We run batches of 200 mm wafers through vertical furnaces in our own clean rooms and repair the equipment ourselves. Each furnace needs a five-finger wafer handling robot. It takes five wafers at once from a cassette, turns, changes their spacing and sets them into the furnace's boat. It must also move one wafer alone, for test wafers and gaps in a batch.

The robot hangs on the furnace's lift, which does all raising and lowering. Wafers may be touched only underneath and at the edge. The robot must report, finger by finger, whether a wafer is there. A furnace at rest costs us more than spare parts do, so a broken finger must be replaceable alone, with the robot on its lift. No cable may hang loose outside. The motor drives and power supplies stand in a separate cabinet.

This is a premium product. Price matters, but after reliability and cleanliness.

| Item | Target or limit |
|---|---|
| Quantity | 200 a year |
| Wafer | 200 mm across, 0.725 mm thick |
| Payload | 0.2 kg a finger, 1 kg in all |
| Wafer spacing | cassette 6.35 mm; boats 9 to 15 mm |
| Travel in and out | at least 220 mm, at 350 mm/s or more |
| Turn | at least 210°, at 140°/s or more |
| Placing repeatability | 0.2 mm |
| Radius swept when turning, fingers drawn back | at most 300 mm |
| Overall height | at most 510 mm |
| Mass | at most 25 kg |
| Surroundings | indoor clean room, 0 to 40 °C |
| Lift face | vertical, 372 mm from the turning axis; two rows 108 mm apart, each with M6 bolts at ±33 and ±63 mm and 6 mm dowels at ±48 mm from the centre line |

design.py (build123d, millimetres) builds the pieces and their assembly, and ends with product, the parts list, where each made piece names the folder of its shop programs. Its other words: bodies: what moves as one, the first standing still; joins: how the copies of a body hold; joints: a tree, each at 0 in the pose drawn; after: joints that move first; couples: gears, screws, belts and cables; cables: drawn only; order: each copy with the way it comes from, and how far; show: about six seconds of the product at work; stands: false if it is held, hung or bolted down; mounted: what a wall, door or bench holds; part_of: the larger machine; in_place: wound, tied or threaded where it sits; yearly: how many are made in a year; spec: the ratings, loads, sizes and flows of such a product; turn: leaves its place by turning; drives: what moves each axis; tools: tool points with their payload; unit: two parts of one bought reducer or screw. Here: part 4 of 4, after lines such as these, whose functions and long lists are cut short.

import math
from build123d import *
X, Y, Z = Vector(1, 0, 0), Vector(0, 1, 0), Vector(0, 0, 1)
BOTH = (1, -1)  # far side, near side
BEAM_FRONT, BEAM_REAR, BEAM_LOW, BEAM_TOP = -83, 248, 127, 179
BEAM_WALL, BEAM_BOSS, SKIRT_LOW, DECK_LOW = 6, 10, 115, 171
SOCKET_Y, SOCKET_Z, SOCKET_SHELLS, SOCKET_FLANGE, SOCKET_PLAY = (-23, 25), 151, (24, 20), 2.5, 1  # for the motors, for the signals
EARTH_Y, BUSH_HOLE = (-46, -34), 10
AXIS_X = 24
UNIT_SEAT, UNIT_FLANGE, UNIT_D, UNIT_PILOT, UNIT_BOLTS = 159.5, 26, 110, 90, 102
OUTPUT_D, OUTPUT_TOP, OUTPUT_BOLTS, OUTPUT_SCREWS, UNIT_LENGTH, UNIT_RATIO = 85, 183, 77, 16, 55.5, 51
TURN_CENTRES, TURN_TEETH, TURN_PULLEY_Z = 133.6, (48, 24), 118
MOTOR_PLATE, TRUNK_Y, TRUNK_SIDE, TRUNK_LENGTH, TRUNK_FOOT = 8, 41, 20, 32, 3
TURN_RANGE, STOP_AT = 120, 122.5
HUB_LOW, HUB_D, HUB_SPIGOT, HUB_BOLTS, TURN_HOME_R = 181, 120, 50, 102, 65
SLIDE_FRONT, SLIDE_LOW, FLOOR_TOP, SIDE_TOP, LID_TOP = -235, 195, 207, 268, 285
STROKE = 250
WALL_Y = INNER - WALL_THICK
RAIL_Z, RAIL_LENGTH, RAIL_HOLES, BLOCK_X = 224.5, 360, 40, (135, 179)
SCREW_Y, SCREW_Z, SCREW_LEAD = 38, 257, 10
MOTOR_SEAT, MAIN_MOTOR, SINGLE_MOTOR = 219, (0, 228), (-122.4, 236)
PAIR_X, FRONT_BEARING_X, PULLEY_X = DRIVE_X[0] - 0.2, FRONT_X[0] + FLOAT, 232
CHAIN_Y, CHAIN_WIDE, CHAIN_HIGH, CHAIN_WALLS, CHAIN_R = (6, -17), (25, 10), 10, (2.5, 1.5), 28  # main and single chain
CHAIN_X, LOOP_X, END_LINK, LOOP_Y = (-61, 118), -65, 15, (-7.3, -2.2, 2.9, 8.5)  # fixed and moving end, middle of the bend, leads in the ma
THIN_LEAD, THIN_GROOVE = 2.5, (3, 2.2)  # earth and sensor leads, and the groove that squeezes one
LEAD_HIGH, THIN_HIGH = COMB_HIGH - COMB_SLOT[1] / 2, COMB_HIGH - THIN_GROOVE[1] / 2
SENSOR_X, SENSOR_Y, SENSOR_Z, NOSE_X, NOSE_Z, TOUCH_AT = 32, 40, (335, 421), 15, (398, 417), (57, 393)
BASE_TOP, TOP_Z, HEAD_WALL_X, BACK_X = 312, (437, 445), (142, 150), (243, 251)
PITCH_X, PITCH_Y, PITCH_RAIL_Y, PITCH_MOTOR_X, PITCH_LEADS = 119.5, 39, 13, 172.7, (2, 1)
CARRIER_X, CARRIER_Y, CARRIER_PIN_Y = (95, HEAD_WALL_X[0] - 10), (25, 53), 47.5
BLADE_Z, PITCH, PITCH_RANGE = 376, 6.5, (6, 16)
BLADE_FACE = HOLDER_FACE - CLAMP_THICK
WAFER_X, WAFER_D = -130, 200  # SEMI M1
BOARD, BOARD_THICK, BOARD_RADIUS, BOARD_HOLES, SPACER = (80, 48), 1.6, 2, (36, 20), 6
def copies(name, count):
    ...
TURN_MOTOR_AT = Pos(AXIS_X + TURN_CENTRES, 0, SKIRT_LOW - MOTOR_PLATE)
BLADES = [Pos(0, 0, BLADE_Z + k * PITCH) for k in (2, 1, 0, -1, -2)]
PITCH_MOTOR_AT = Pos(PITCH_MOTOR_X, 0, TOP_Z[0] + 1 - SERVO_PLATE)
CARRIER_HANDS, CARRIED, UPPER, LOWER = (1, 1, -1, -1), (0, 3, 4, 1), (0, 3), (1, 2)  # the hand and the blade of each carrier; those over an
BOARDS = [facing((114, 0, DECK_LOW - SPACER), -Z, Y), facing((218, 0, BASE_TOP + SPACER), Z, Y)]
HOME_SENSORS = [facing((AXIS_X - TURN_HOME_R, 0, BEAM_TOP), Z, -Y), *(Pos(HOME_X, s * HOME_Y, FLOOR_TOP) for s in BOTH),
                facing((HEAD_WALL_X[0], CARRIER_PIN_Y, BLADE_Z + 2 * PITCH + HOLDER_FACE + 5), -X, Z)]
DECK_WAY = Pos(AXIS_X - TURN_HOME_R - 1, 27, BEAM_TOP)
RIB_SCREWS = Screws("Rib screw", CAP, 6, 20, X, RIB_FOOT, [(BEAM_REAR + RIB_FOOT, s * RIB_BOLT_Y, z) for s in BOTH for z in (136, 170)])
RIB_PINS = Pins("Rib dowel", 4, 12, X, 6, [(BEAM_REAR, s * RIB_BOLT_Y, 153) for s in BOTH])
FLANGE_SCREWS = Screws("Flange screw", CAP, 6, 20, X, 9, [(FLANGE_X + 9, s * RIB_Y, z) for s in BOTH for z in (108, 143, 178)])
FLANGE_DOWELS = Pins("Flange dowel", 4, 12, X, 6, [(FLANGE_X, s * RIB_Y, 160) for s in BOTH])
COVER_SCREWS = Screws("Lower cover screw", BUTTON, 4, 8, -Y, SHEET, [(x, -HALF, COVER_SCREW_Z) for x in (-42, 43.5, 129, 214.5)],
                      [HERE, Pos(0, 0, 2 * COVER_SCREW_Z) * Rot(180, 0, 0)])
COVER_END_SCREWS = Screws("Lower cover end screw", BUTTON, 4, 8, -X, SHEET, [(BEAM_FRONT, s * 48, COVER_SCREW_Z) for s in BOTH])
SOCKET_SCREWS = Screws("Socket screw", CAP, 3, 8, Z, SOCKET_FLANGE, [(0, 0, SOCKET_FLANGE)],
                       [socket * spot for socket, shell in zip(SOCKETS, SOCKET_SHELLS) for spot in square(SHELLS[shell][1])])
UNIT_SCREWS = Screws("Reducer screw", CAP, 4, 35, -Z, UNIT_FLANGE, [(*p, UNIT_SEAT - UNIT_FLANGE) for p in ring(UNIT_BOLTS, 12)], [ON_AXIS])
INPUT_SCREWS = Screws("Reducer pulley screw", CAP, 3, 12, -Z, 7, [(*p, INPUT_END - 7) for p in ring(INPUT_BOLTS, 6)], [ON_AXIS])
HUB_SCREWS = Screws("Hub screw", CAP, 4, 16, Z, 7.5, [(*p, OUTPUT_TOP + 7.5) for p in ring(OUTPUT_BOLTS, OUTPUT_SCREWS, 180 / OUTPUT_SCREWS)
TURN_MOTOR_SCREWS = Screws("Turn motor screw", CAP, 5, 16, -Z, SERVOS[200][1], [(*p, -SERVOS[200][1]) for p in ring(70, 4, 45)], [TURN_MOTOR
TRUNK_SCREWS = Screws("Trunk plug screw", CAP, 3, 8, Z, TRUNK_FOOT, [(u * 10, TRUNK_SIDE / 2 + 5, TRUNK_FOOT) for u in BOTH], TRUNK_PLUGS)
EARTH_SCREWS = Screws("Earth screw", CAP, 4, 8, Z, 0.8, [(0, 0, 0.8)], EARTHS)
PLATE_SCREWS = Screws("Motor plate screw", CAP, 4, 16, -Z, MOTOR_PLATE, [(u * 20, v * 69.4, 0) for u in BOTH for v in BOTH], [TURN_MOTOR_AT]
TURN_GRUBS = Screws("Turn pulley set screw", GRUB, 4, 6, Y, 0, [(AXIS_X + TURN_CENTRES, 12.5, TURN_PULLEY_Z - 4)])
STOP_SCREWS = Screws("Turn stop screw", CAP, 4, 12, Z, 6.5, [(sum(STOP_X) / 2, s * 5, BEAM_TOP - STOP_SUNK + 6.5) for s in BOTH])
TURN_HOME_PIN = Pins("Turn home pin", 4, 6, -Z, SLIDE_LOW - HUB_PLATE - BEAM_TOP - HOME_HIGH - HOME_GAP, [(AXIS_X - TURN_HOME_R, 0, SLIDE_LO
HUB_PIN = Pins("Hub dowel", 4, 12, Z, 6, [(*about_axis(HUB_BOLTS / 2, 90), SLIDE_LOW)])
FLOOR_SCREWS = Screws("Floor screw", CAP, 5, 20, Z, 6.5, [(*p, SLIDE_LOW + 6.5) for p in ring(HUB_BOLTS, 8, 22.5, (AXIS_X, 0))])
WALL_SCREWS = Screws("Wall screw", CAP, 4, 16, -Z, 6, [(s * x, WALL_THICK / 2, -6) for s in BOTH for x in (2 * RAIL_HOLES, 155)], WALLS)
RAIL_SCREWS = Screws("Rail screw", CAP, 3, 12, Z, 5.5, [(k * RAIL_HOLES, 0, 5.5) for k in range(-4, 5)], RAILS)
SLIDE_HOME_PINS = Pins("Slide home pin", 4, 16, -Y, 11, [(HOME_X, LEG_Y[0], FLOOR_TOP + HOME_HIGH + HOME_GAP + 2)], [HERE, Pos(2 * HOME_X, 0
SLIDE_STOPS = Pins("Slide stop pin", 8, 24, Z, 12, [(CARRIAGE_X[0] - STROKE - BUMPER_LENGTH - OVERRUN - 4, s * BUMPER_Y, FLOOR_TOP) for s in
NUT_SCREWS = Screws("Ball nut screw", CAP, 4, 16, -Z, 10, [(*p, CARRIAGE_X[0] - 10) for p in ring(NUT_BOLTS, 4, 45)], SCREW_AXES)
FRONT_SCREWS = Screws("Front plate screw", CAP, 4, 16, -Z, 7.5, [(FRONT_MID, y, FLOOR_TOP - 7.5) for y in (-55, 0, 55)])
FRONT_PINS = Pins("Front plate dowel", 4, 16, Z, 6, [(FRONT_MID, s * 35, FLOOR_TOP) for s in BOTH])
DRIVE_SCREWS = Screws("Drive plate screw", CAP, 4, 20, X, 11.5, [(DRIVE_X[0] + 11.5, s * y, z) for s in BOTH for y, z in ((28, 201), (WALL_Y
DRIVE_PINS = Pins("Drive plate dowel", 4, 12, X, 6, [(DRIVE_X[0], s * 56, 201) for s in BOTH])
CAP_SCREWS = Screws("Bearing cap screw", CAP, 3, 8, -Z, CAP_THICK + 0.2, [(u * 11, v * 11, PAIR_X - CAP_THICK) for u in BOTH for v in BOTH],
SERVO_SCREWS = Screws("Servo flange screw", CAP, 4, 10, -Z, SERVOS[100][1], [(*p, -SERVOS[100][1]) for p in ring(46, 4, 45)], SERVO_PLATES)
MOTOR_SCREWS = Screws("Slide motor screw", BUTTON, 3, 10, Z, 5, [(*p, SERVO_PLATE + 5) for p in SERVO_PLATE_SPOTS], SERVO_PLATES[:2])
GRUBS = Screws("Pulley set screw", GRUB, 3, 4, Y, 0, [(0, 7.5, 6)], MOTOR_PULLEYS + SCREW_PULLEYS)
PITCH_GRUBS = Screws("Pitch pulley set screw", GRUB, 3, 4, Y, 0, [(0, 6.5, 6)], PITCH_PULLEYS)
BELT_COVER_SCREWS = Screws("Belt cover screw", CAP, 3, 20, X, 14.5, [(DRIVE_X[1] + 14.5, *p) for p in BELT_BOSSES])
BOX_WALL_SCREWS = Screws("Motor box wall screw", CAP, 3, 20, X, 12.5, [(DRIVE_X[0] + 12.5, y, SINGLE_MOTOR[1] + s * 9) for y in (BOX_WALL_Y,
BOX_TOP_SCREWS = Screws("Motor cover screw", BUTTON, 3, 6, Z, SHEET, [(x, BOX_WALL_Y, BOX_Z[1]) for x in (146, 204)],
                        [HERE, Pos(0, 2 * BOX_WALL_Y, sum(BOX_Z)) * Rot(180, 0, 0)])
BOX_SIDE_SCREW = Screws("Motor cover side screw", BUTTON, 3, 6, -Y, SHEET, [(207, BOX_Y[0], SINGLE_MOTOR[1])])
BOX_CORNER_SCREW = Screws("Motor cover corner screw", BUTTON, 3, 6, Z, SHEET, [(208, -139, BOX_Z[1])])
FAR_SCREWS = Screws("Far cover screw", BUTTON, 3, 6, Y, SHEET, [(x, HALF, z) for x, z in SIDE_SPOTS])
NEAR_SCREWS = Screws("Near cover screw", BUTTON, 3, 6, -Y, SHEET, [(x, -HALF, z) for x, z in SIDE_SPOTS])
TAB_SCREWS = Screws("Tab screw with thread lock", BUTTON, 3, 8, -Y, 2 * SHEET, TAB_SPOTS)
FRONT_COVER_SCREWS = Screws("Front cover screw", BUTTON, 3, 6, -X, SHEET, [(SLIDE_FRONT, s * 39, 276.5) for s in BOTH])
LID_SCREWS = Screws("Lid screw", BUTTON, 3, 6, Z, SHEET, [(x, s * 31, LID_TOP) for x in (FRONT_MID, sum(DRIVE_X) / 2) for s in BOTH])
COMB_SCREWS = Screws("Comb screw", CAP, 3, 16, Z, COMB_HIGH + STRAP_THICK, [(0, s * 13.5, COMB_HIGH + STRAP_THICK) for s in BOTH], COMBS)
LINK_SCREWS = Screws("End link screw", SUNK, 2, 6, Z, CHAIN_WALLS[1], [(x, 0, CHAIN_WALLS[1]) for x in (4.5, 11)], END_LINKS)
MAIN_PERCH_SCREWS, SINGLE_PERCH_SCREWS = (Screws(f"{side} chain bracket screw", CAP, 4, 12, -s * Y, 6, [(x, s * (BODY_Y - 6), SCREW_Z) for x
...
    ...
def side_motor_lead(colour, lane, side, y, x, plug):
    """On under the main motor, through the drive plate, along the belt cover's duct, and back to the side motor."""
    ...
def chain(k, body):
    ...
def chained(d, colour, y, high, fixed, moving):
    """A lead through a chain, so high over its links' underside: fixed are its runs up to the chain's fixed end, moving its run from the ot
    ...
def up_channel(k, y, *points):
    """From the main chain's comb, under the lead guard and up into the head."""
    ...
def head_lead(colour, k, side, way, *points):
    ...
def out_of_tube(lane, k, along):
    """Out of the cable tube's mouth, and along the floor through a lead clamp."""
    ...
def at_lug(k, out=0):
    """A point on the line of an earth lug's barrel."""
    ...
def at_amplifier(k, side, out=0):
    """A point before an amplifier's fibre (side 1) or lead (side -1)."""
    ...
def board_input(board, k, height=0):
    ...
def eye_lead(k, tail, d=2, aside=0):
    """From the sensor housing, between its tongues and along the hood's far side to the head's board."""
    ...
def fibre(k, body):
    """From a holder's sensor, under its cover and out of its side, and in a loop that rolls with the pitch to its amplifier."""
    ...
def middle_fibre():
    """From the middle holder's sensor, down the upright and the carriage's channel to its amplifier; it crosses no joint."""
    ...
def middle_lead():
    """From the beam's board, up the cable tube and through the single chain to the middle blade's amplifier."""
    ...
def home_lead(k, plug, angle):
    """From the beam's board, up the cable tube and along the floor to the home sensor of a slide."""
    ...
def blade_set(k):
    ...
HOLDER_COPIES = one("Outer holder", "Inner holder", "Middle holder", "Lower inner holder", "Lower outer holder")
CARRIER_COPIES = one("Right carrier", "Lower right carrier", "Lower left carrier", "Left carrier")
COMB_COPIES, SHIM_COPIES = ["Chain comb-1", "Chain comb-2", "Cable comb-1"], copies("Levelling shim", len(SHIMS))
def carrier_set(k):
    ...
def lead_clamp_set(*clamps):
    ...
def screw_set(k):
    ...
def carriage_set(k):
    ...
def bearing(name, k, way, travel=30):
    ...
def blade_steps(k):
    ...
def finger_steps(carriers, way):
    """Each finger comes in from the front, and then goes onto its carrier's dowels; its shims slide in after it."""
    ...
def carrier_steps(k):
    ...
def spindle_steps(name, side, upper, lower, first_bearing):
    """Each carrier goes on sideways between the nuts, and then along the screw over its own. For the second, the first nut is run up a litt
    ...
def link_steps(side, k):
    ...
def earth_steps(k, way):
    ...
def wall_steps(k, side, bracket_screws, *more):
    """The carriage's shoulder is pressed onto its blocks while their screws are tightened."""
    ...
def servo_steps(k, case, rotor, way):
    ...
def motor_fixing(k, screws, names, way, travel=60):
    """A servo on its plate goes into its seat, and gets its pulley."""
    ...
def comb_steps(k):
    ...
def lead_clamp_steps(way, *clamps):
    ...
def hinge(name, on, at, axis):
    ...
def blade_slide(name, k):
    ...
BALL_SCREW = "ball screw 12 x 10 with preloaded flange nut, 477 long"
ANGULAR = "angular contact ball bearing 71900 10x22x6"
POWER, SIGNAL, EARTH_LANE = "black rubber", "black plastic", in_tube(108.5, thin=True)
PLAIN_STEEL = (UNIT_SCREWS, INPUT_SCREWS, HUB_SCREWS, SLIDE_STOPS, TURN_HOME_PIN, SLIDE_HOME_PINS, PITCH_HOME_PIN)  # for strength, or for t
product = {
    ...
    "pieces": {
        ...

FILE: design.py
        "Reducer pulley": bought("timing pulley HTD 5M, 48 teeth, stepped bore 28 and 38 H7, six side holes on 33.5", 110, "aluminium"),
        "Turn motor pulley": bought("timing pulley HTD 5M, 24 teeth, bore 14", 40, "aluminium", [screw_thread(False, 4, (0, 14, -4), (0, 7, -4))]),
        "Pulley": bought("timing pulley HTD 3M, 20 teeth, bore 8", 7, "aluminium", [screw_thread(False, 3, (0, 9, 6), (0, 4, 6))]),
        "Motor pulley": bought("timing pulley HTD 3M, 20 teeth, bore 8, one flange", 7, "aluminium", [screw_thread(False, 3, (0, 9, 6), (0, 4, 6))]),
        "Pitch pulley": bought("timing pulley HTD 3M, 20 teeth, bore 6", 8, "aluminium", [screw_thread(False, 3, (0, 9, 6), (0, 3, 6))]),
        **{f"{name} belt": bought(f"toothed belt HTD {length}-{pitch}M-9, {pitch} mm pitch", round(length * pitch / 140), "black rubber", material="rubber")
           for name, length, pitch in (("Turn", 450, 5), ("Main", 156, 3), ("Single", 234, 3), ("Pitch", 270, 3))},
        "Slide rail": bought("miniature profile rail MGN15, 360 long, with two preloaded blocks", 380, BRUSHED),
        "Slide block": bought("miniature profile rail MGN15, 360 long, with two preloaded blocks", 59, BRUSHED, block_threads(15)),
        "Pitch rail": bought("miniature profile rail MGN9, 120 long, with two preloaded blocks", 46, BRUSHED),
        "Pitch block": bought("miniature profile rail MGN9, 120 long, with two preloaded blocks", 16, BRUSHED, block_threads(9)),
        "Ball screw": bought(BALL_SCREW, 380, threads=[screw_thread(True, 10, (0, 0, PAIR_X + 11), (0, 0, PAIR_X + 17.5), 0.75)]),
        "Ball nut": bought(BALL_SCREW, 150),
        "Locknut": bought("bearing locknut KM0, M10x0.75, with thread lock", 4, threads=[screw_thread(False, 10, (0, 0, 0), (0, 0, 4), 0.75)]),
        "Fixed bearing inner ring": bought(ANGULAR, 3), "Fixed bearing outer ring": bought(ANGULAR, 6),
        "Floating bearing inner ring": {"bought": "BEARING 698"}, "Floating bearing outer ring": {"bought": "BEARING 698"},
        "Pitch bearing inner ring": {"bought": "BEARING 696"}, "Pitch bearing outer ring": {"bought": "BEARING 696"},
        "Wave washer": bought("bearing preload wave washer 14.8 x 12, 2.0 free, 25 N at 1.2", 0.1, BRUSHED),
        "Turn buffer": bought("urethane buffer block 18 x 18 x 10, 90 Shore A", 4, "black rubber", material="rubber"),
        "Slide buffer": bought("urethane buffer 10 x 10 on an M4 steel stud", 3, "black rubber", [screw_thread(True, 4, (0, 0, 0), (0, 0, -6))]),
        "Home sensor": bought("inductive proximity sensor 8 x 7.4 x 23, 24 V PNP", 5, "black plastic"),
        "Wafer sensor": bought("flat convergent-beam fibre head on a stainless arm 6 x 1, range 1 to 3 mm, with high-flex fibre, cut to length", 5, BRUSHED),
        "Fibre bush": bought("polyurethane sleeve 2 x 1.3, 10 long", 0.02, "black plastic", material="TPU"),
        "Levelling shim": bought("slotted stainless shim 7 x 10 for M3, 0.5 thick, from a range in steps of 0.01", 0.2, BRUSHED),
        "Fibre amplifier": bought("fibre sensor amplifier 30 x 20 x 8, 24 V PNP", 7, "black plastic"),
        "Touch sensor": bought("stylus touch switch M5, 24 V", 6, BRUSHED, [screw_thread(True, 5, (0, 0, 0), (0, 0, -10))]),
        "Lead bush": bought("rubber cable bush for a 10 mm hole, bore 7.8", 0.3, "black rubber", material="rubber"),
        "Board spacer": bought("nylon spacer 6 x 3.2 x 6", 0.2, "white plastic", material="PA6"),
        **{fasteners.name: {"bought": fasteners.size, "finish": "steel" if fasteners in PLAIN_STEEL else BRUSHED} for fasteners in FASTENERS},
    },
    "bodies": {
        "base": one("Beam", "Flange"),
        "turn input": one("Wave generator", "Reducer pulley", *INPUT_SCREWS.copies),
        "turn rotor": one("Turn rotor", "Turn motor pulley", *TURN_GRUBS.copies),
        "slide": [*one("Trough floor", "Reducer output", "Hub", "Cable tube", "Front plate", "Front cover", "Drive plate", "Belt cover", "Motor box wall", "Motor box post", "Motor cover",
                       "Far side cover", "Near side cover", "Slide lid", "Angle tab", "Main belt", "Single belt", "Main end link", "Single end link"),
                  *(copy for name in ("Trough wall", "Slide rail", "Slide motor", "Servo plate", "Bearing cap", "Floating bearing outer ring") for copy in copies(name, 2)),
                  *copies("Fixed bearing outer ring", 4), *some("Home sensor", 2, 3), *SENSOR_SCREWS.copies[1:3], *some("Earth lug", 3, 4), *EARTH_SCREWS.copies[2:4],
                  *COMB_COPIES[::2], *lead_clamp_set(0, 1, 2, 3), *some("Comb strap", 1, 3), *part(COMB_SCREWS, 0, 3), *part(COMB_SCREWS, 2, 3),
                  *part(LINK_SCREWS, 0, 4), *part(LINK_SCREWS, 2, 4), *SERVO_SCREWS.copies[:8],
                  *all_of(HUB_SCREWS, TURN_HOME_PIN, HUB_PIN, FLOOR_SCREWS, WALL_SCREWS, RAIL_SCREWS, FRONT_SCREWS, FRONT_PINS, DRIVE_SCREWS, DRIVE_PINS,
                          CAP_SCREWS, MOTOR_SCREWS, BELT_COVER_SCREWS, BOX_WALL_SCREWS, BOX_TOP_SCREWS, BOX_SIDE_SCREW, BOX_CORNER_SCREW, FAR_SCREWS, NEAR_SCREWS, TAB_SCREWS,
                          FRONT_COVER_SCREWS, LID_SCREWS, SLIDE_STOPS)],
        "main screw": screw_set(0), "single screw": screw_set(1),
        "main rotor": ["Slide rotor-1", "Motor pulley-1", GRUBS.copies[0]], "single rotor": ["Slide rotor-2", "Motor pulley-2", GRUBS.copies[1]],
        "head": [*one("Main carriage", "Head base", "Head wall", "Head top", "Head cheek", "Head back", "Hood", "Hood panel", "Hood lid", "Sensor post", "Sensor housing", "Sensor cover", "Touch sensor",
                      "Pitch motor", "Pitch belt", "Servo plate-3", "Chain comb-2", "Comb strap-2", "Lead guard", "Slide buffer-5", "Earth lug-5", "Home sensor-4", "Junction board-2"),
                 *carriage_set(0), *some("Fibre amplifier", 1, 2, 4, 5), *copies("Pitch rail", 2), *copies("Pitch bearing outer ring", 4), *copies("Wave washer", 2), *copies("Board spacer", 8)[4:],
                 SENSOR_SCREWS.copies[3], EARTH_SCREWS.copies[4], *part(COMB_SCREWS, 1, 3), *part(SERVO_SCREWS, 2, 3), *part(BOARD_SCREWS, 1, 2),
                 *all_of(HEAD_SCREWS, HEAD_PINS, HEAD_WALL_SCREWS, HEAD_WALL_PINS, TOP_SCREWS, TOP_PINS, CHEEK_SCREWS, PITCH_RAIL_SCREWS, PITCH_MOTOR_SCREWS, FAR_HOOD_SCREWS,
                         NEAR_HOOD_SCREWS, FAR_LID_SCREWS, NEAR_LID_SCREWS, POST_SCREWS, HOUSING_SCREWS, HOUSING_PINS, STACK_SCREWS, SENSOR_COVER_SCREWS, GUARD_SCREWS)],
        "middle blade": [*one("Single carriage", "Angled bracket", "Upright", "Wedge dog", "Striker", "Middle holder", "Fibre strip", "Fibre amplifier-3"),
                         *carriage_set(1), *blade_set(2), *SHIM_COPIES[12:], *lead_clamp_set(4),
                         *all_of(BRACKET_SCREWS, BRACKET_PINS, UPRIGHT_SCREWS, UPRIGHT_STOP, ARM_SCREWS, ARM_PINS, DOG_SCREWS, STRIKER_SCREWS, AMPLIFIER_SCREWS)],
        "top blade": carrier_set(0) + PITCH_HOME_PIN.copies, "lower blade": carrier_set(1), "bottom blade": carrier_set(2), "upper blade": carrier_set(3),

        "outer screw": ["Outer pitch screw-1", "Pitch pulley-1", PITCH_GRUBS.copies[0], *some("Pitch bearing inner ring", 1, 2)],
        "inner screw": ["Inner pitch screw-1", "Pitch pulley-2", PITCH_GRUBS.copies[1], *some("Pitch bearing inner ring", 3, 4)],
        "pitch rotor": ["Pitch rotor-1", "Motor pulley-3", GRUBS.copies[2]],
    },
    "joins": [
        *([pin, host, "press"] for pins, hosts in (
            (RIB_PINS, one("Beam") * 2), (FLANGE_DOWELS, one("Far rib", "Near rib")), (TURN_HOME_PIN, one("Hub")), (HUB_PIN, one("Hub")),
            (FRONT_PINS, one("Trough floor") * 2), (DRIVE_PINS, one("Trough floor") * 2), (SLIDE_STOPS, one("Trough floor") * 2),
            (SLIDE_HOME_PINS, one("Main carriage", "Single carriage")), (BRACKET_PINS, one("Single carriage") * 2), (ARM_PINS, one("Upright") * 2),
            (HEAD_PINS, one("Main carriage") * 2), (HEAD_WALL_PINS, one("Head wall") * 2), (TOP_PINS, one("Head wall") * 2), (PITCH_HOME_PIN, CARRIER_COPIES),
            (UPRIGHT_STOP, one("Upright")), (HOUSING_PINS, one("Sensor housing") * 2), (HOLDER_PINS, [carrier for carrier in CARRIER_COPIES for _ in BOTH]),
            (BLADE_PINS, [holder for holder in HOLDER_COPIES for _ in BOTH])) for pin, host in zip(pins.copies, hosts)),
        *([stud, f"Blade-{k + 1}", "stake"] for k in range(5) for stud in blade_set(k)[-7:]),
        ["Fibre strip-1", "Upright-1", "glue"],
        ["Lead bush-1", "Beam-1", "press"], *([f"Fibre bush-{k + 1}", HOLDER_COPIES[blade], "press"] for k, blade in enumerate(CARRIED)),
        *([buffer, "Turn stop-1", "glue"] for buffer in copies("Turn buffer", 2)),
        *([f"Floating bearing inner ring-{k}", f"Ball screw-{k}", "press"] for k in (1, 2)),
        *([f"Pitch bearing inner ring-{k + 1}", ("Outer pitch screw-1", "Inner pitch screw-1")[k // 2], "press"] for k in range(4)),
    ],
    "joints": [
        {"name": "turn", "type": "hinge", "on": "base", "moves": "slide", "at": [AXIS_X, 0, UNIT_SEAT], "axis": [0, 0, 1], "range": [-TURN_RANGE, TURN_RANGE]},
        {"name": "single slide", "type": "slide", "on": "slide", "moves": "middle blade", "at": [sum(BLOCK_X) / 2, -WALL_Y, RAIL_Z], "axis": [-1, 0, 0], "range": [0, STROKE]},
        # The head is never further out than the middle blade: after 1 mm its buffer picks up the single carriage, 7 mm before the hood's slot ends. With five wafers
        # both run together, and the single slide runs alone only while the other blades are empty. The middle blade need not be right out first
        {"name": "main slide", "type": "slide", "on": "slide", "moves": "head", "at": [sum(BLOCK_X) / 2, WALL_Y, RAIL_Z], "axis": [-1, 0, 0], "range": [0, STROKE],
         "after": {"single slide": STROKE}},
        # measured at the top blade, which moves by twice the change of pitch
        {**blade_slide("top blade", 2), "name": "pitch"}, blade_slide("upper blade", 1), blade_slide("lower blade", -1), blade_slide("bottom blade", -2),
        hinge("turn input", "base", (AXIS_X, 0, UNIT_SEAT), Z), hinge("turn rotor", "base", TURN_MOTOR_AT.position, Z),
        hinge("main screw", "slide", (PAIR_X, SCREW_Y, SCREW_Z), X), hinge("single screw", "slide", (PAIR_X, -SCREW_Y, SCREW_Z), X),
        hinge("main rotor", "slide", (MOTOR_SEAT, *MAIN_MOTOR), X), hinge("single rotor", "slide", (MOTOR_SEAT, *SINGLE_MOTOR), X),
        hinge("outer screw", "head", (PITCH_X, PITCH_Y, BASE_TOP), Z), hinge("inner screw", "head", (PITCH_X, -PITCH_Y, BASE_TOP), Z),
        hinge("pitch rotor", "head", PITCH_MOTOR_AT.position, Z),
    ],
    "couples": [
        {"follows": "turn input", "drive": "turn", "ratio": UNIT_RATIO, "between": ["Wave generator-1", "Reducer output-1"], "unit": True},
        {"follows": "turn rotor", "drive": "turn input", "between": ["Turn motor pulley-1", "Reducer pulley-1"], "belt": "Turn belt-1"},
        *(couple for k, name in enumerate(("main", "single")) for couple in (
            {"follows": f"{name} screw", "drive": f"{name} slide", "ratio": 360 / SCREW_LEAD, "between": [f"Ball screw-{k + 1}", f"Ball nut-{k + 1}"], "unit": True},
            {"follows": f"{name} rotor", "drive": f"{name} screw", "between": [f"Motor pulley-{k + 1}", f"Pulley-{k + 1}"], "belt": f"{name.title()} belt-1"})),
        {"follows": "outer screw", "drive": "pitch", "ratio": -360 / PITCH_LEADS[0], "between": ["Outer pitch screw-1", "Top nut-1"], "unit": True},
        {"follows": "bottom blade", "drive": "outer screw", "ratio": PITCH_LEADS[0] / 360, "between": ["Bottom nut-1", "Outer pitch screw-1"], "unit": True},
        {"follows": "pitch rotor", "drive": "outer screw", "between": ["Motor pulley-3", "Pitch pulley-1"], "belt": "Pitch belt-1"},
        {"follows": "inner screw", "drive": "outer screw", "between": ["Pitch pulley-2", "Pitch pulley-1"], "belt": "Pitch belt-1"},
        {"follows": "upper blade", "drive": "inner screw", "ratio": -PITCH_LEADS[1] / 360, "between": ["Upper nut-1", "Inner pitch screw-1"], "unit": True},
        {"follows": "lower blade", "drive": "inner screw", "ratio": PITCH_LEADS[1] / 360, "between": ["Lower nut-1", "Inner pitch screw-1"], "unit": True},
    ],
    "drives": [  # the turn's ratings are its reducer's; all peaks are torque limits set in the servo drives, under what the motors give
        {"joint": "turn", "by": ["Turn motor-1", "Turn rotor-1"], "rated": 39, "peak": 98, "speed": 160},
        {"joint": "main slide", "by": ["Slide motor-1", "Slide rotor-1"], "rated": 160, "peak": 400, "speed": 420},
        {"joint": "single slide", "by": ["Slide motor-2", "Slide rotor-2"], "rated": 160, "peak": 400, "speed": 420},
        {"joint": "pitch", "by": ["Pitch motor-1", "Pitch rotor-1"], "rated": 60, "peak": 150, "speed": 22, "brake": True},
    ],
    "tools": [{"on": f"Blade-{k + 1}", "at": [WAFER_X, 0, place.position.Z + BLADE_FACE], "payload_kg": 0.2} for k, place in enumerate(BLADES)],
    # Supply, all from the controller's cabinet (single-phase 220 V, 10 A), whose two-channel stop circuit cuts the four drives' torque:
    #   200 V three-phase from four servo drives, at the motor socket: turn 1.5 A (6.5 peak), each slide 1.1 A (4.7 peak), pitch 1.1 A; one power lead of 0.34 mm2 cores each
    #   protective earth, at the motor socket: green-yellow leads to the beam, from there to the trough floor, and from there to the head base, each lug on its own screw;
    #     a core in each power lead to its motor's case. All threads, and the seats of lugs, screw heads and covers, are masked in the anodising bath, so each plate and cover is bonded
    #   24 V 0.3 A from the pitch drive's brake output, at the motor socket: two more cores in the pitch motor's lead. 19 of the socket's 31 contacts are used;
    #     the brake's pair lies at its rim, behind a row of empty ones
    #   5 V 0.2 A from each drive's encoder port, at the signal socket: one screened lead to each motor
    #   24 V 0.5 A for the sensors, at the signal socket: one trunk lead to each junction board, which fuses it; grey leads go on from there, and each sensor has an input of the controller
    #   board in the beam: home sensors of turn, main slide and single slide, the middle blade's amplifier; board in the head: four amplifiers, touch sensor, home sensor of the pitch
    #   the leads for slide and head are chain cable for bends of 5 diameters and 360 degrees of twist a metre; 380 mm of each, from trunk plug to comb, share the turn's 120 degrees
    #   every lead is gripped on both sides of the turn and at both ends of its chain; no fibre passes either
    #   they part at the two trunk plugs and at the board's latched plugs, so that the turn belt comes off over their ends
    "cables": [
        *(lead(5, colour, ("base", at_socket(side), at_socket(side, x=213), (213, side * 6, z), (AXIS_X + TURN_CENTRES + 37, side * 6, z)))
          for colour, side, z in ((POWER, -1, 77), (SIGNAL, 1, 33))),
        slide_lead(POWER, 0.5, -1, 0, (135, 2.55, POCKET_Z), (MOTOR_SEAT - 30, 23.5, POCKET_Z), (MOTOR_SEAT - 30, 23.5, MAIN_MOTOR[1] - 10)),
        slide_lead(SIGNAL, 1.5, 1, 0, (125, 7.65, POCKET_Z), (MOTOR_SEAT - 62, 23.5, POCKET_Z), (MOTOR_SEAT - 62, 23.5, MAIN_MOTOR[1] + 1)),
        side_motor_lead(POWER, -0.5, -1, -26.5, 243, (MOTOR_SEAT - 23, SINGLE_MOTOR[0] - 6)),
        side_motor_lead(SIGNAL, -1.5, 1, -31.7, 237.5, (MOTOR_SEAT - 55, SINGLE_MOTOR[0] + 6)),
        head_lead(SIGNAL, 0, 1, 2, (BOARDS[1].position.X, 0, 362), (BOARDS[1].position.X, 0, BASE_TOP + SPACER + BOARD_THICK)),
        head_lead(POWER, 1, -1, 2, (PITCH_MOTOR_X + 6, 27, PITCH_MOTOR_AT.position.Z - 30)),
        head_lead(SIGNAL, 2, 1, 3, (PITCH_MOTOR_X - 6, 27, PITCH_MOTOR_AT.position.Z - 90)),
        lead(5, SIGNAL, ("base", at_socket(1, 4, -6), at_socket(1, 4, -6, 190), (BOARDS[0].position.X, 0, SOCKET_Z - 6),
                         (BOARDS[0].position.X, 0, DECK_LOW - SPACER - BOARD_THICK))),
        lead(THIN_LEAD, "green plastic", ("base", at_socket(-1, -11, -3), at_socket(-1, -11, -3, 216), (216, EARTH_Y[0], 82), at_lug(0, 25), at_lug(0))),
        lead(THIN_LEAD, "green plastic", to_hub(EARTH_LANE, -1, 3, at_lug(1), at_lug(1, 14.5), (190, -TRUNK_Y - 4.5, at_lug(1, 14.5)[2])),
             ("slide", *out_of_tube(EARTH_LANE, 0, -8), at_lug(2, 1), at_lug(2))),
        chained(THIN_LEAD, "green plastic", CHAIN_Y[0] + LOOP_Y[3], THIN_HIGH, [("slide", at_lug(3), at_lug(3, 3), (-27, CHAIN_Y[0] + LOOP_Y[3], FLOOR_TOP + THIN_HIGH))],
                up_channel(3, 61, (172, 50, 324), (190, 50, 324), at_lug(4, 8), at_lug(4))),
        *chain(0, "head"), *chain(1, "middle blade"), home_lead(1, 7, 93), home_lead(2, 5, 267), middle_lead(),
        lead(THIN_LEAD, "grey plastic", ("base", (AXIS_X - TURN_HOME_R, 19, BEAM_TOP + 3.7), (DECK_WAY.position.X, 27.1, BEAM_TOP + 3.7), (DECK_WAY.position.X, 27.1, 146.4),
                                   (DECK_WAY.position.X, 60, 146.4), (board_input(0, 3)[0], 60, 146.4), board_input(0, 3, 17), board_input(0, 3))),
        *(fibre(k, body) for k, body in ((0, "top blade"), (1, "upper blade"), (3, "lower blade"), (4, "bottom blade"))), middle_fibre(),
        *(eye_lead(plug, [at_amplifier(k, -1), at_amplifier(k, -1, 5)]) for plug, k in enumerate((0, 1, 3, 4))),
        *(eye_lead(5, [(x, *TOUCH_AT) for x in (SENSOR_X + 10, 78)], 1.1, 0.6 * s) for s in BOTH),
        lead(THIN_LEAD, "grey plastic", ("head", (138.3, CARRIER_PIN_Y, HOME_SENSORS[3].position.Z - 19), (138.3, CARRIER_PIN_Y, 366), (138.3, 56, 345), (138.3, 56, 328), (153, 56, 328),
                                   (200, 48, 340), board_input(1, 7, 20), board_input(1, 7))),
    ],
    # The belts are endless, and not wound: each is hung on its driven pulleys, slid over the motor pulley's open end with the motor 2 mm slack, and tensioned by the motor.
    # Each rail comes with its blocks on it, and the leads are laid before straps, clamps, plugs and covers close over them
    "order": [
        put("Beam"), put("Motor socket, Signal socket", X), *fit(SOCKET_SCREWS), *earth_steps(0, -X), *earth_steps(1, -X), *fit(RIB_PINS), put("Far rib, Near rib", X), *fit(RIB_SCREWS),
        *fit(FLANGE_DOWELS), put("Flange", X), *fit(FLANGE_SCREWS),
        group("reducer", put("Reducer case and flexspline, Reducer output, Wave generator"), put("Reducer pulley", -Z), *fit(INPUT_SCREWS)),
        put(["@reducer"], -Z, 100), *fit(UNIT_SCREWS),
        put(copies("Board spacer", 4), -Z), put("Junction board", -Z), *fit(BOARD_SCREWS, part(BOARD_SCREWS, 0, 2)),
        group("turn motor", put("Turn motor, Turn rotor"), put("Turn motor pulley", Z, 40), *fit(TURN_GRUBS)),
        group("turn drive", put(["@turn motor"]), put("Turn motor plate", Z), *fit(TURN_MOTOR_SCREWS), put("Motor trunk plug, Signal trunk plug", -Z), *fit(TRUNK_SCREWS)),
        put(["@turn drive"], -Z), {"put": ["Turn belt-1"], "in_place": "wound"}, *fit(PLATE_SCREWS),
        group("turn stop", put("Turn stop"), put(copies("Turn buffer", 2), Z)), put(["@turn stop"], Z), *fit(STOP_SCREWS),
        put("Lead bush", Z), put("Home sensor", Z), *fit(SENSOR_SCREWS, SENSOR_SCREWS.copies[:1]),
        group("hub", put("Hub"), *fit(TURN_HOME_PIN), *fit(HUB_PIN)), put(["@hub"], Z), *fit(HUB_SCREWS), put("Cable tube", Z, 120),
        wall_steps(0, "Main", MAIN_PERCH_SCREWS, put("Slide buffer-5", -X, 20)), wall_steps(1, "Single", SINGLE_PERCH_SCREWS),
        group("trough", put("Trough floor"), *fit(FRONT_PINS), *fit(DRIVE_PINS), *fit(SLIDE_STOPS), put(some("Home sensor", 2, 3), Z), *fit(SENSOR_SCREWS, SENSOR_SCREWS.copies[1:3]),
              *link_steps("Main", 0), *link_steps("Single", 2), *earth_steps(2, Z), *earth_steps(3, Z), put(["@wall 1"], Z), put(["@wall 2"], Z), *fit(WALL_SCREWS)),
        put(["@trough"], Z), *fit(FLOOR_SCREWS), *lead_clamp_steps(Z, 0, 1, 2, 3, 4), *lead_clamp_steps(-Z, 5, 6, 7),
        *(servo_steps(k, f"Slide motor-{k + 1}", f"Slide rotor-{k + 1}", X) for k in range(2)),
        group("drive end", put("Drive plate"), *(bearing("Fixed bearing", k, -X) for k in (2, 1, 4, 3)), put(copies("Bearing cap", 2), -X), *fit(CAP_SCREWS),
              *motor_fixing(0, MOTOR_SCREWS, part(MOTOR_SCREWS, 0, 2), X)),
        put(["@drive end"], X, 120), *fit(DRIVE_SCREWS),
        *(group(f"ball screw {k}", put([f"Ball screw-{k}", f"Ball nut-{k}"]), bearing("Floating bearing", k, -X)) for k in (1, 2)),
        *(put([f"@ball screw {k}"], -X, 500) for k in (1, 2)), *fit(NUT_SCREWS), put(copies("Locknut", 2), X), put(copies("Pulley", 2), X), *fit(GRUBS, GRUBS.copies[3:]),
        {"put": ["Main belt-1"], "in_place": "wound"},
        put("Front plate", -X), *fit(FRONT_SCREWS), put("Front cover", -X), *fit(FRONT_COVER_SCREWS),
        put("Fibre amplifier-3", Z), *fit(AMPLIFIER_SCREWS), *(step for k in range(3) for step in comb_steps(k)), put("Lead guard", Z), *fit(GUARD_SCREWS),
        put("Far side cover", Y), *fit(FAR_SCREWS), {"put": ["Near side cover-1"], "path": [[0, -9, 0], [-460, 0, 0]]}, *fit(NEAR_SCREWS), put("Angle tab", -Y), *fit(TAB_SCREWS),
        *motor_fixing(1, MOTOR_SCREWS, part(MOTOR_SCREWS, 1, 2), X), {"put": ["Single belt-1"], "in_place": "wound"},
        put("Motor box wall, Motor box post", -X, 100), *fit(BOX_WALL_SCREWS), put("Motor cover", -Y, 80), *fit(BOX_TOP_SCREWS), *fit(BOX_SIDE_SCREW), *fit(BOX_CORNER_SCREW),
        put("Belt cover", X), *fit(BELT_COVER_SCREWS),
        {"put": ["Slide lid-1"], "path": [[0, 0, 3], [-480, 0, 0]]}, *fit(LID_SCREWS),
        *(step for k in range(5) for step in blade_steps(k)), *(carrier_steps(k) for k in range(4)), spindle_steps("Outer", 1, 0, 2, 1), spindle_steps("Inner", -1, 3, 1, 3),
        servo_steps(2, "Pitch motor-1", "Pitch rotor-1", Z), group("head top", put("Head top"), *motor_fixing(2, PITCH_MOTOR_SCREWS, PITCH_MOTOR_SCREWS.copies, Z)),
        group("head", put("Head wall"), put(copies("Pitch rail", 2), -X), *fit(PITCH_RAIL_SCREWS), put(some("Pitch block", 1, 4), Z, 90), put(some("Pitch block", 2, 3), -Z, 90),
              put("Home sensor-4", -X), *fit(SENSOR_SCREWS, SENSOR_SCREWS.copies[3:]), put(["@outer spindle"], -X), put(["@inner spindle"], -X), *fit(CARRIER_SCREWS),
              *finger_steps(LOWER[::-1], 1), *fit(LOWER_HOLDER_SCREWS, travel=12.5), *finger_steps(UPPER, -1), *fit(HOLDER_SCREWS), *fit(REAR_HOLDER_SCREWS),
              *fit(HEAD_WALL_PINS), *fit(TOP_PINS),
              put("Head base", -Z), put("Head back", Z, 80), *fit(HEAD_WALL_SCREWS), put("Sensor post", Z, 80), *fit(POST_SCREWS), *earth_steps(4, Z),
              put(copies("Board spacer", 8)[4:], Z), put("Junction board-2", Z, 80), *fit(BOARD_SCREWS, part(BOARD_SCREWS, 1, 2)),
              put(copies("Wave washer", 2), Z), put(["@head top"], Z, 130), *fit(TOP_SCREWS), *fit(PITCH_NUT_SCREWS),
              put(copies("Pitch pulley", 2), Z), *fit(PITCH_GRUBS), {"put": ["Pitch belt-1"], "in_place": "wound"}, put("Head cheek", -Y), *fit(CHEEK_SCREWS)),
        *fit(BRACKET_PINS), put("Angled bracket", Z), *fit(BRACKET_SCREWS), *fit(HEAD_PINS), put(["@head"], Z), *fit(HEAD_SCREWS),
        put("Hood", -X, 500), put("Hood panel", Y), *fit(FAR_HOOD_SCREWS), *fit(NEAR_HOOD_SCREWS), put("Hood lid", Z, 170), *fit(FAR_LID_SCREWS), *fit(NEAR_LID_SCREWS),
        group("sensors", put("Sensor housing"), *fit(HOUSING_PINS), put("Touch sensor", -X), put(some("Fibre amplifier", 1, 4), Y), put(some("Fibre amplifier", 2, 5), Y), *fit(STACK_SCREWS)),
        {"put": ["@sensors"], "path": [[0, -HOUSING_PINS.out - 0.2, 0], [-20, 0, 0], [0, 60, 0]]}, *fit(HOUSING_SCREWS), put("Sensor cover", Y), *fit(SENSOR_COVER_SCREWS),
        group("single arm", put("Upright"), put("Fibre strip", Y), *fit(ARM_PINS), *fit(UPRIGHT_STOP), put(["@finger 3"], Z), put(SHIM_COPIES[12:], Y, 15), *fit(ARM_SCREWS)),
        put(["@single arm"], -X, 480), *fit(UPRIGHT_SCREWS),
        group("dog", put("Wedge dog"), put("Striker", -Y), *fit(STRIKER_SCREWS)), put(["@dog"], -Y, 90), *fit(DOG_SCREWS),
        put("Lower cover", -Z, 140), *fit(COVER_SCREWS), *fit(COVER_END_SCREWS),
    ],
    "show": [
        {"move": {"main slide": STROKE, "single slide": STROKE}, "seconds": 0.9}, {"move": {"main slide": 0, "single slide": 0}, "seconds": 0.9},
        {"move": {"turn": 75, "pitch": 2 * (PITCH_RANGE[1] - PITCH)}, "seconds": 1.3},
        {"move": {"main slide": STROKE, "single slide": STROKE}, "seconds": 0.9}, {"move": {"main slide": 0, "single slide": 0}, "seconds": 0.9},
        {"move": {"turn": -50, "pitch": 0}, "seconds": 1.3},
        {"move": {"single slide": STROKE}, "seconds": 0.9}, {"move": {"single slide": 0}, "seconds": 0.9}, {"move": {"turn": 0}, "seconds": 0.6},
    ],
    "spec": {"grams": 20000, "celsius": [0, 40], "use": "indoor, clean room"},
}
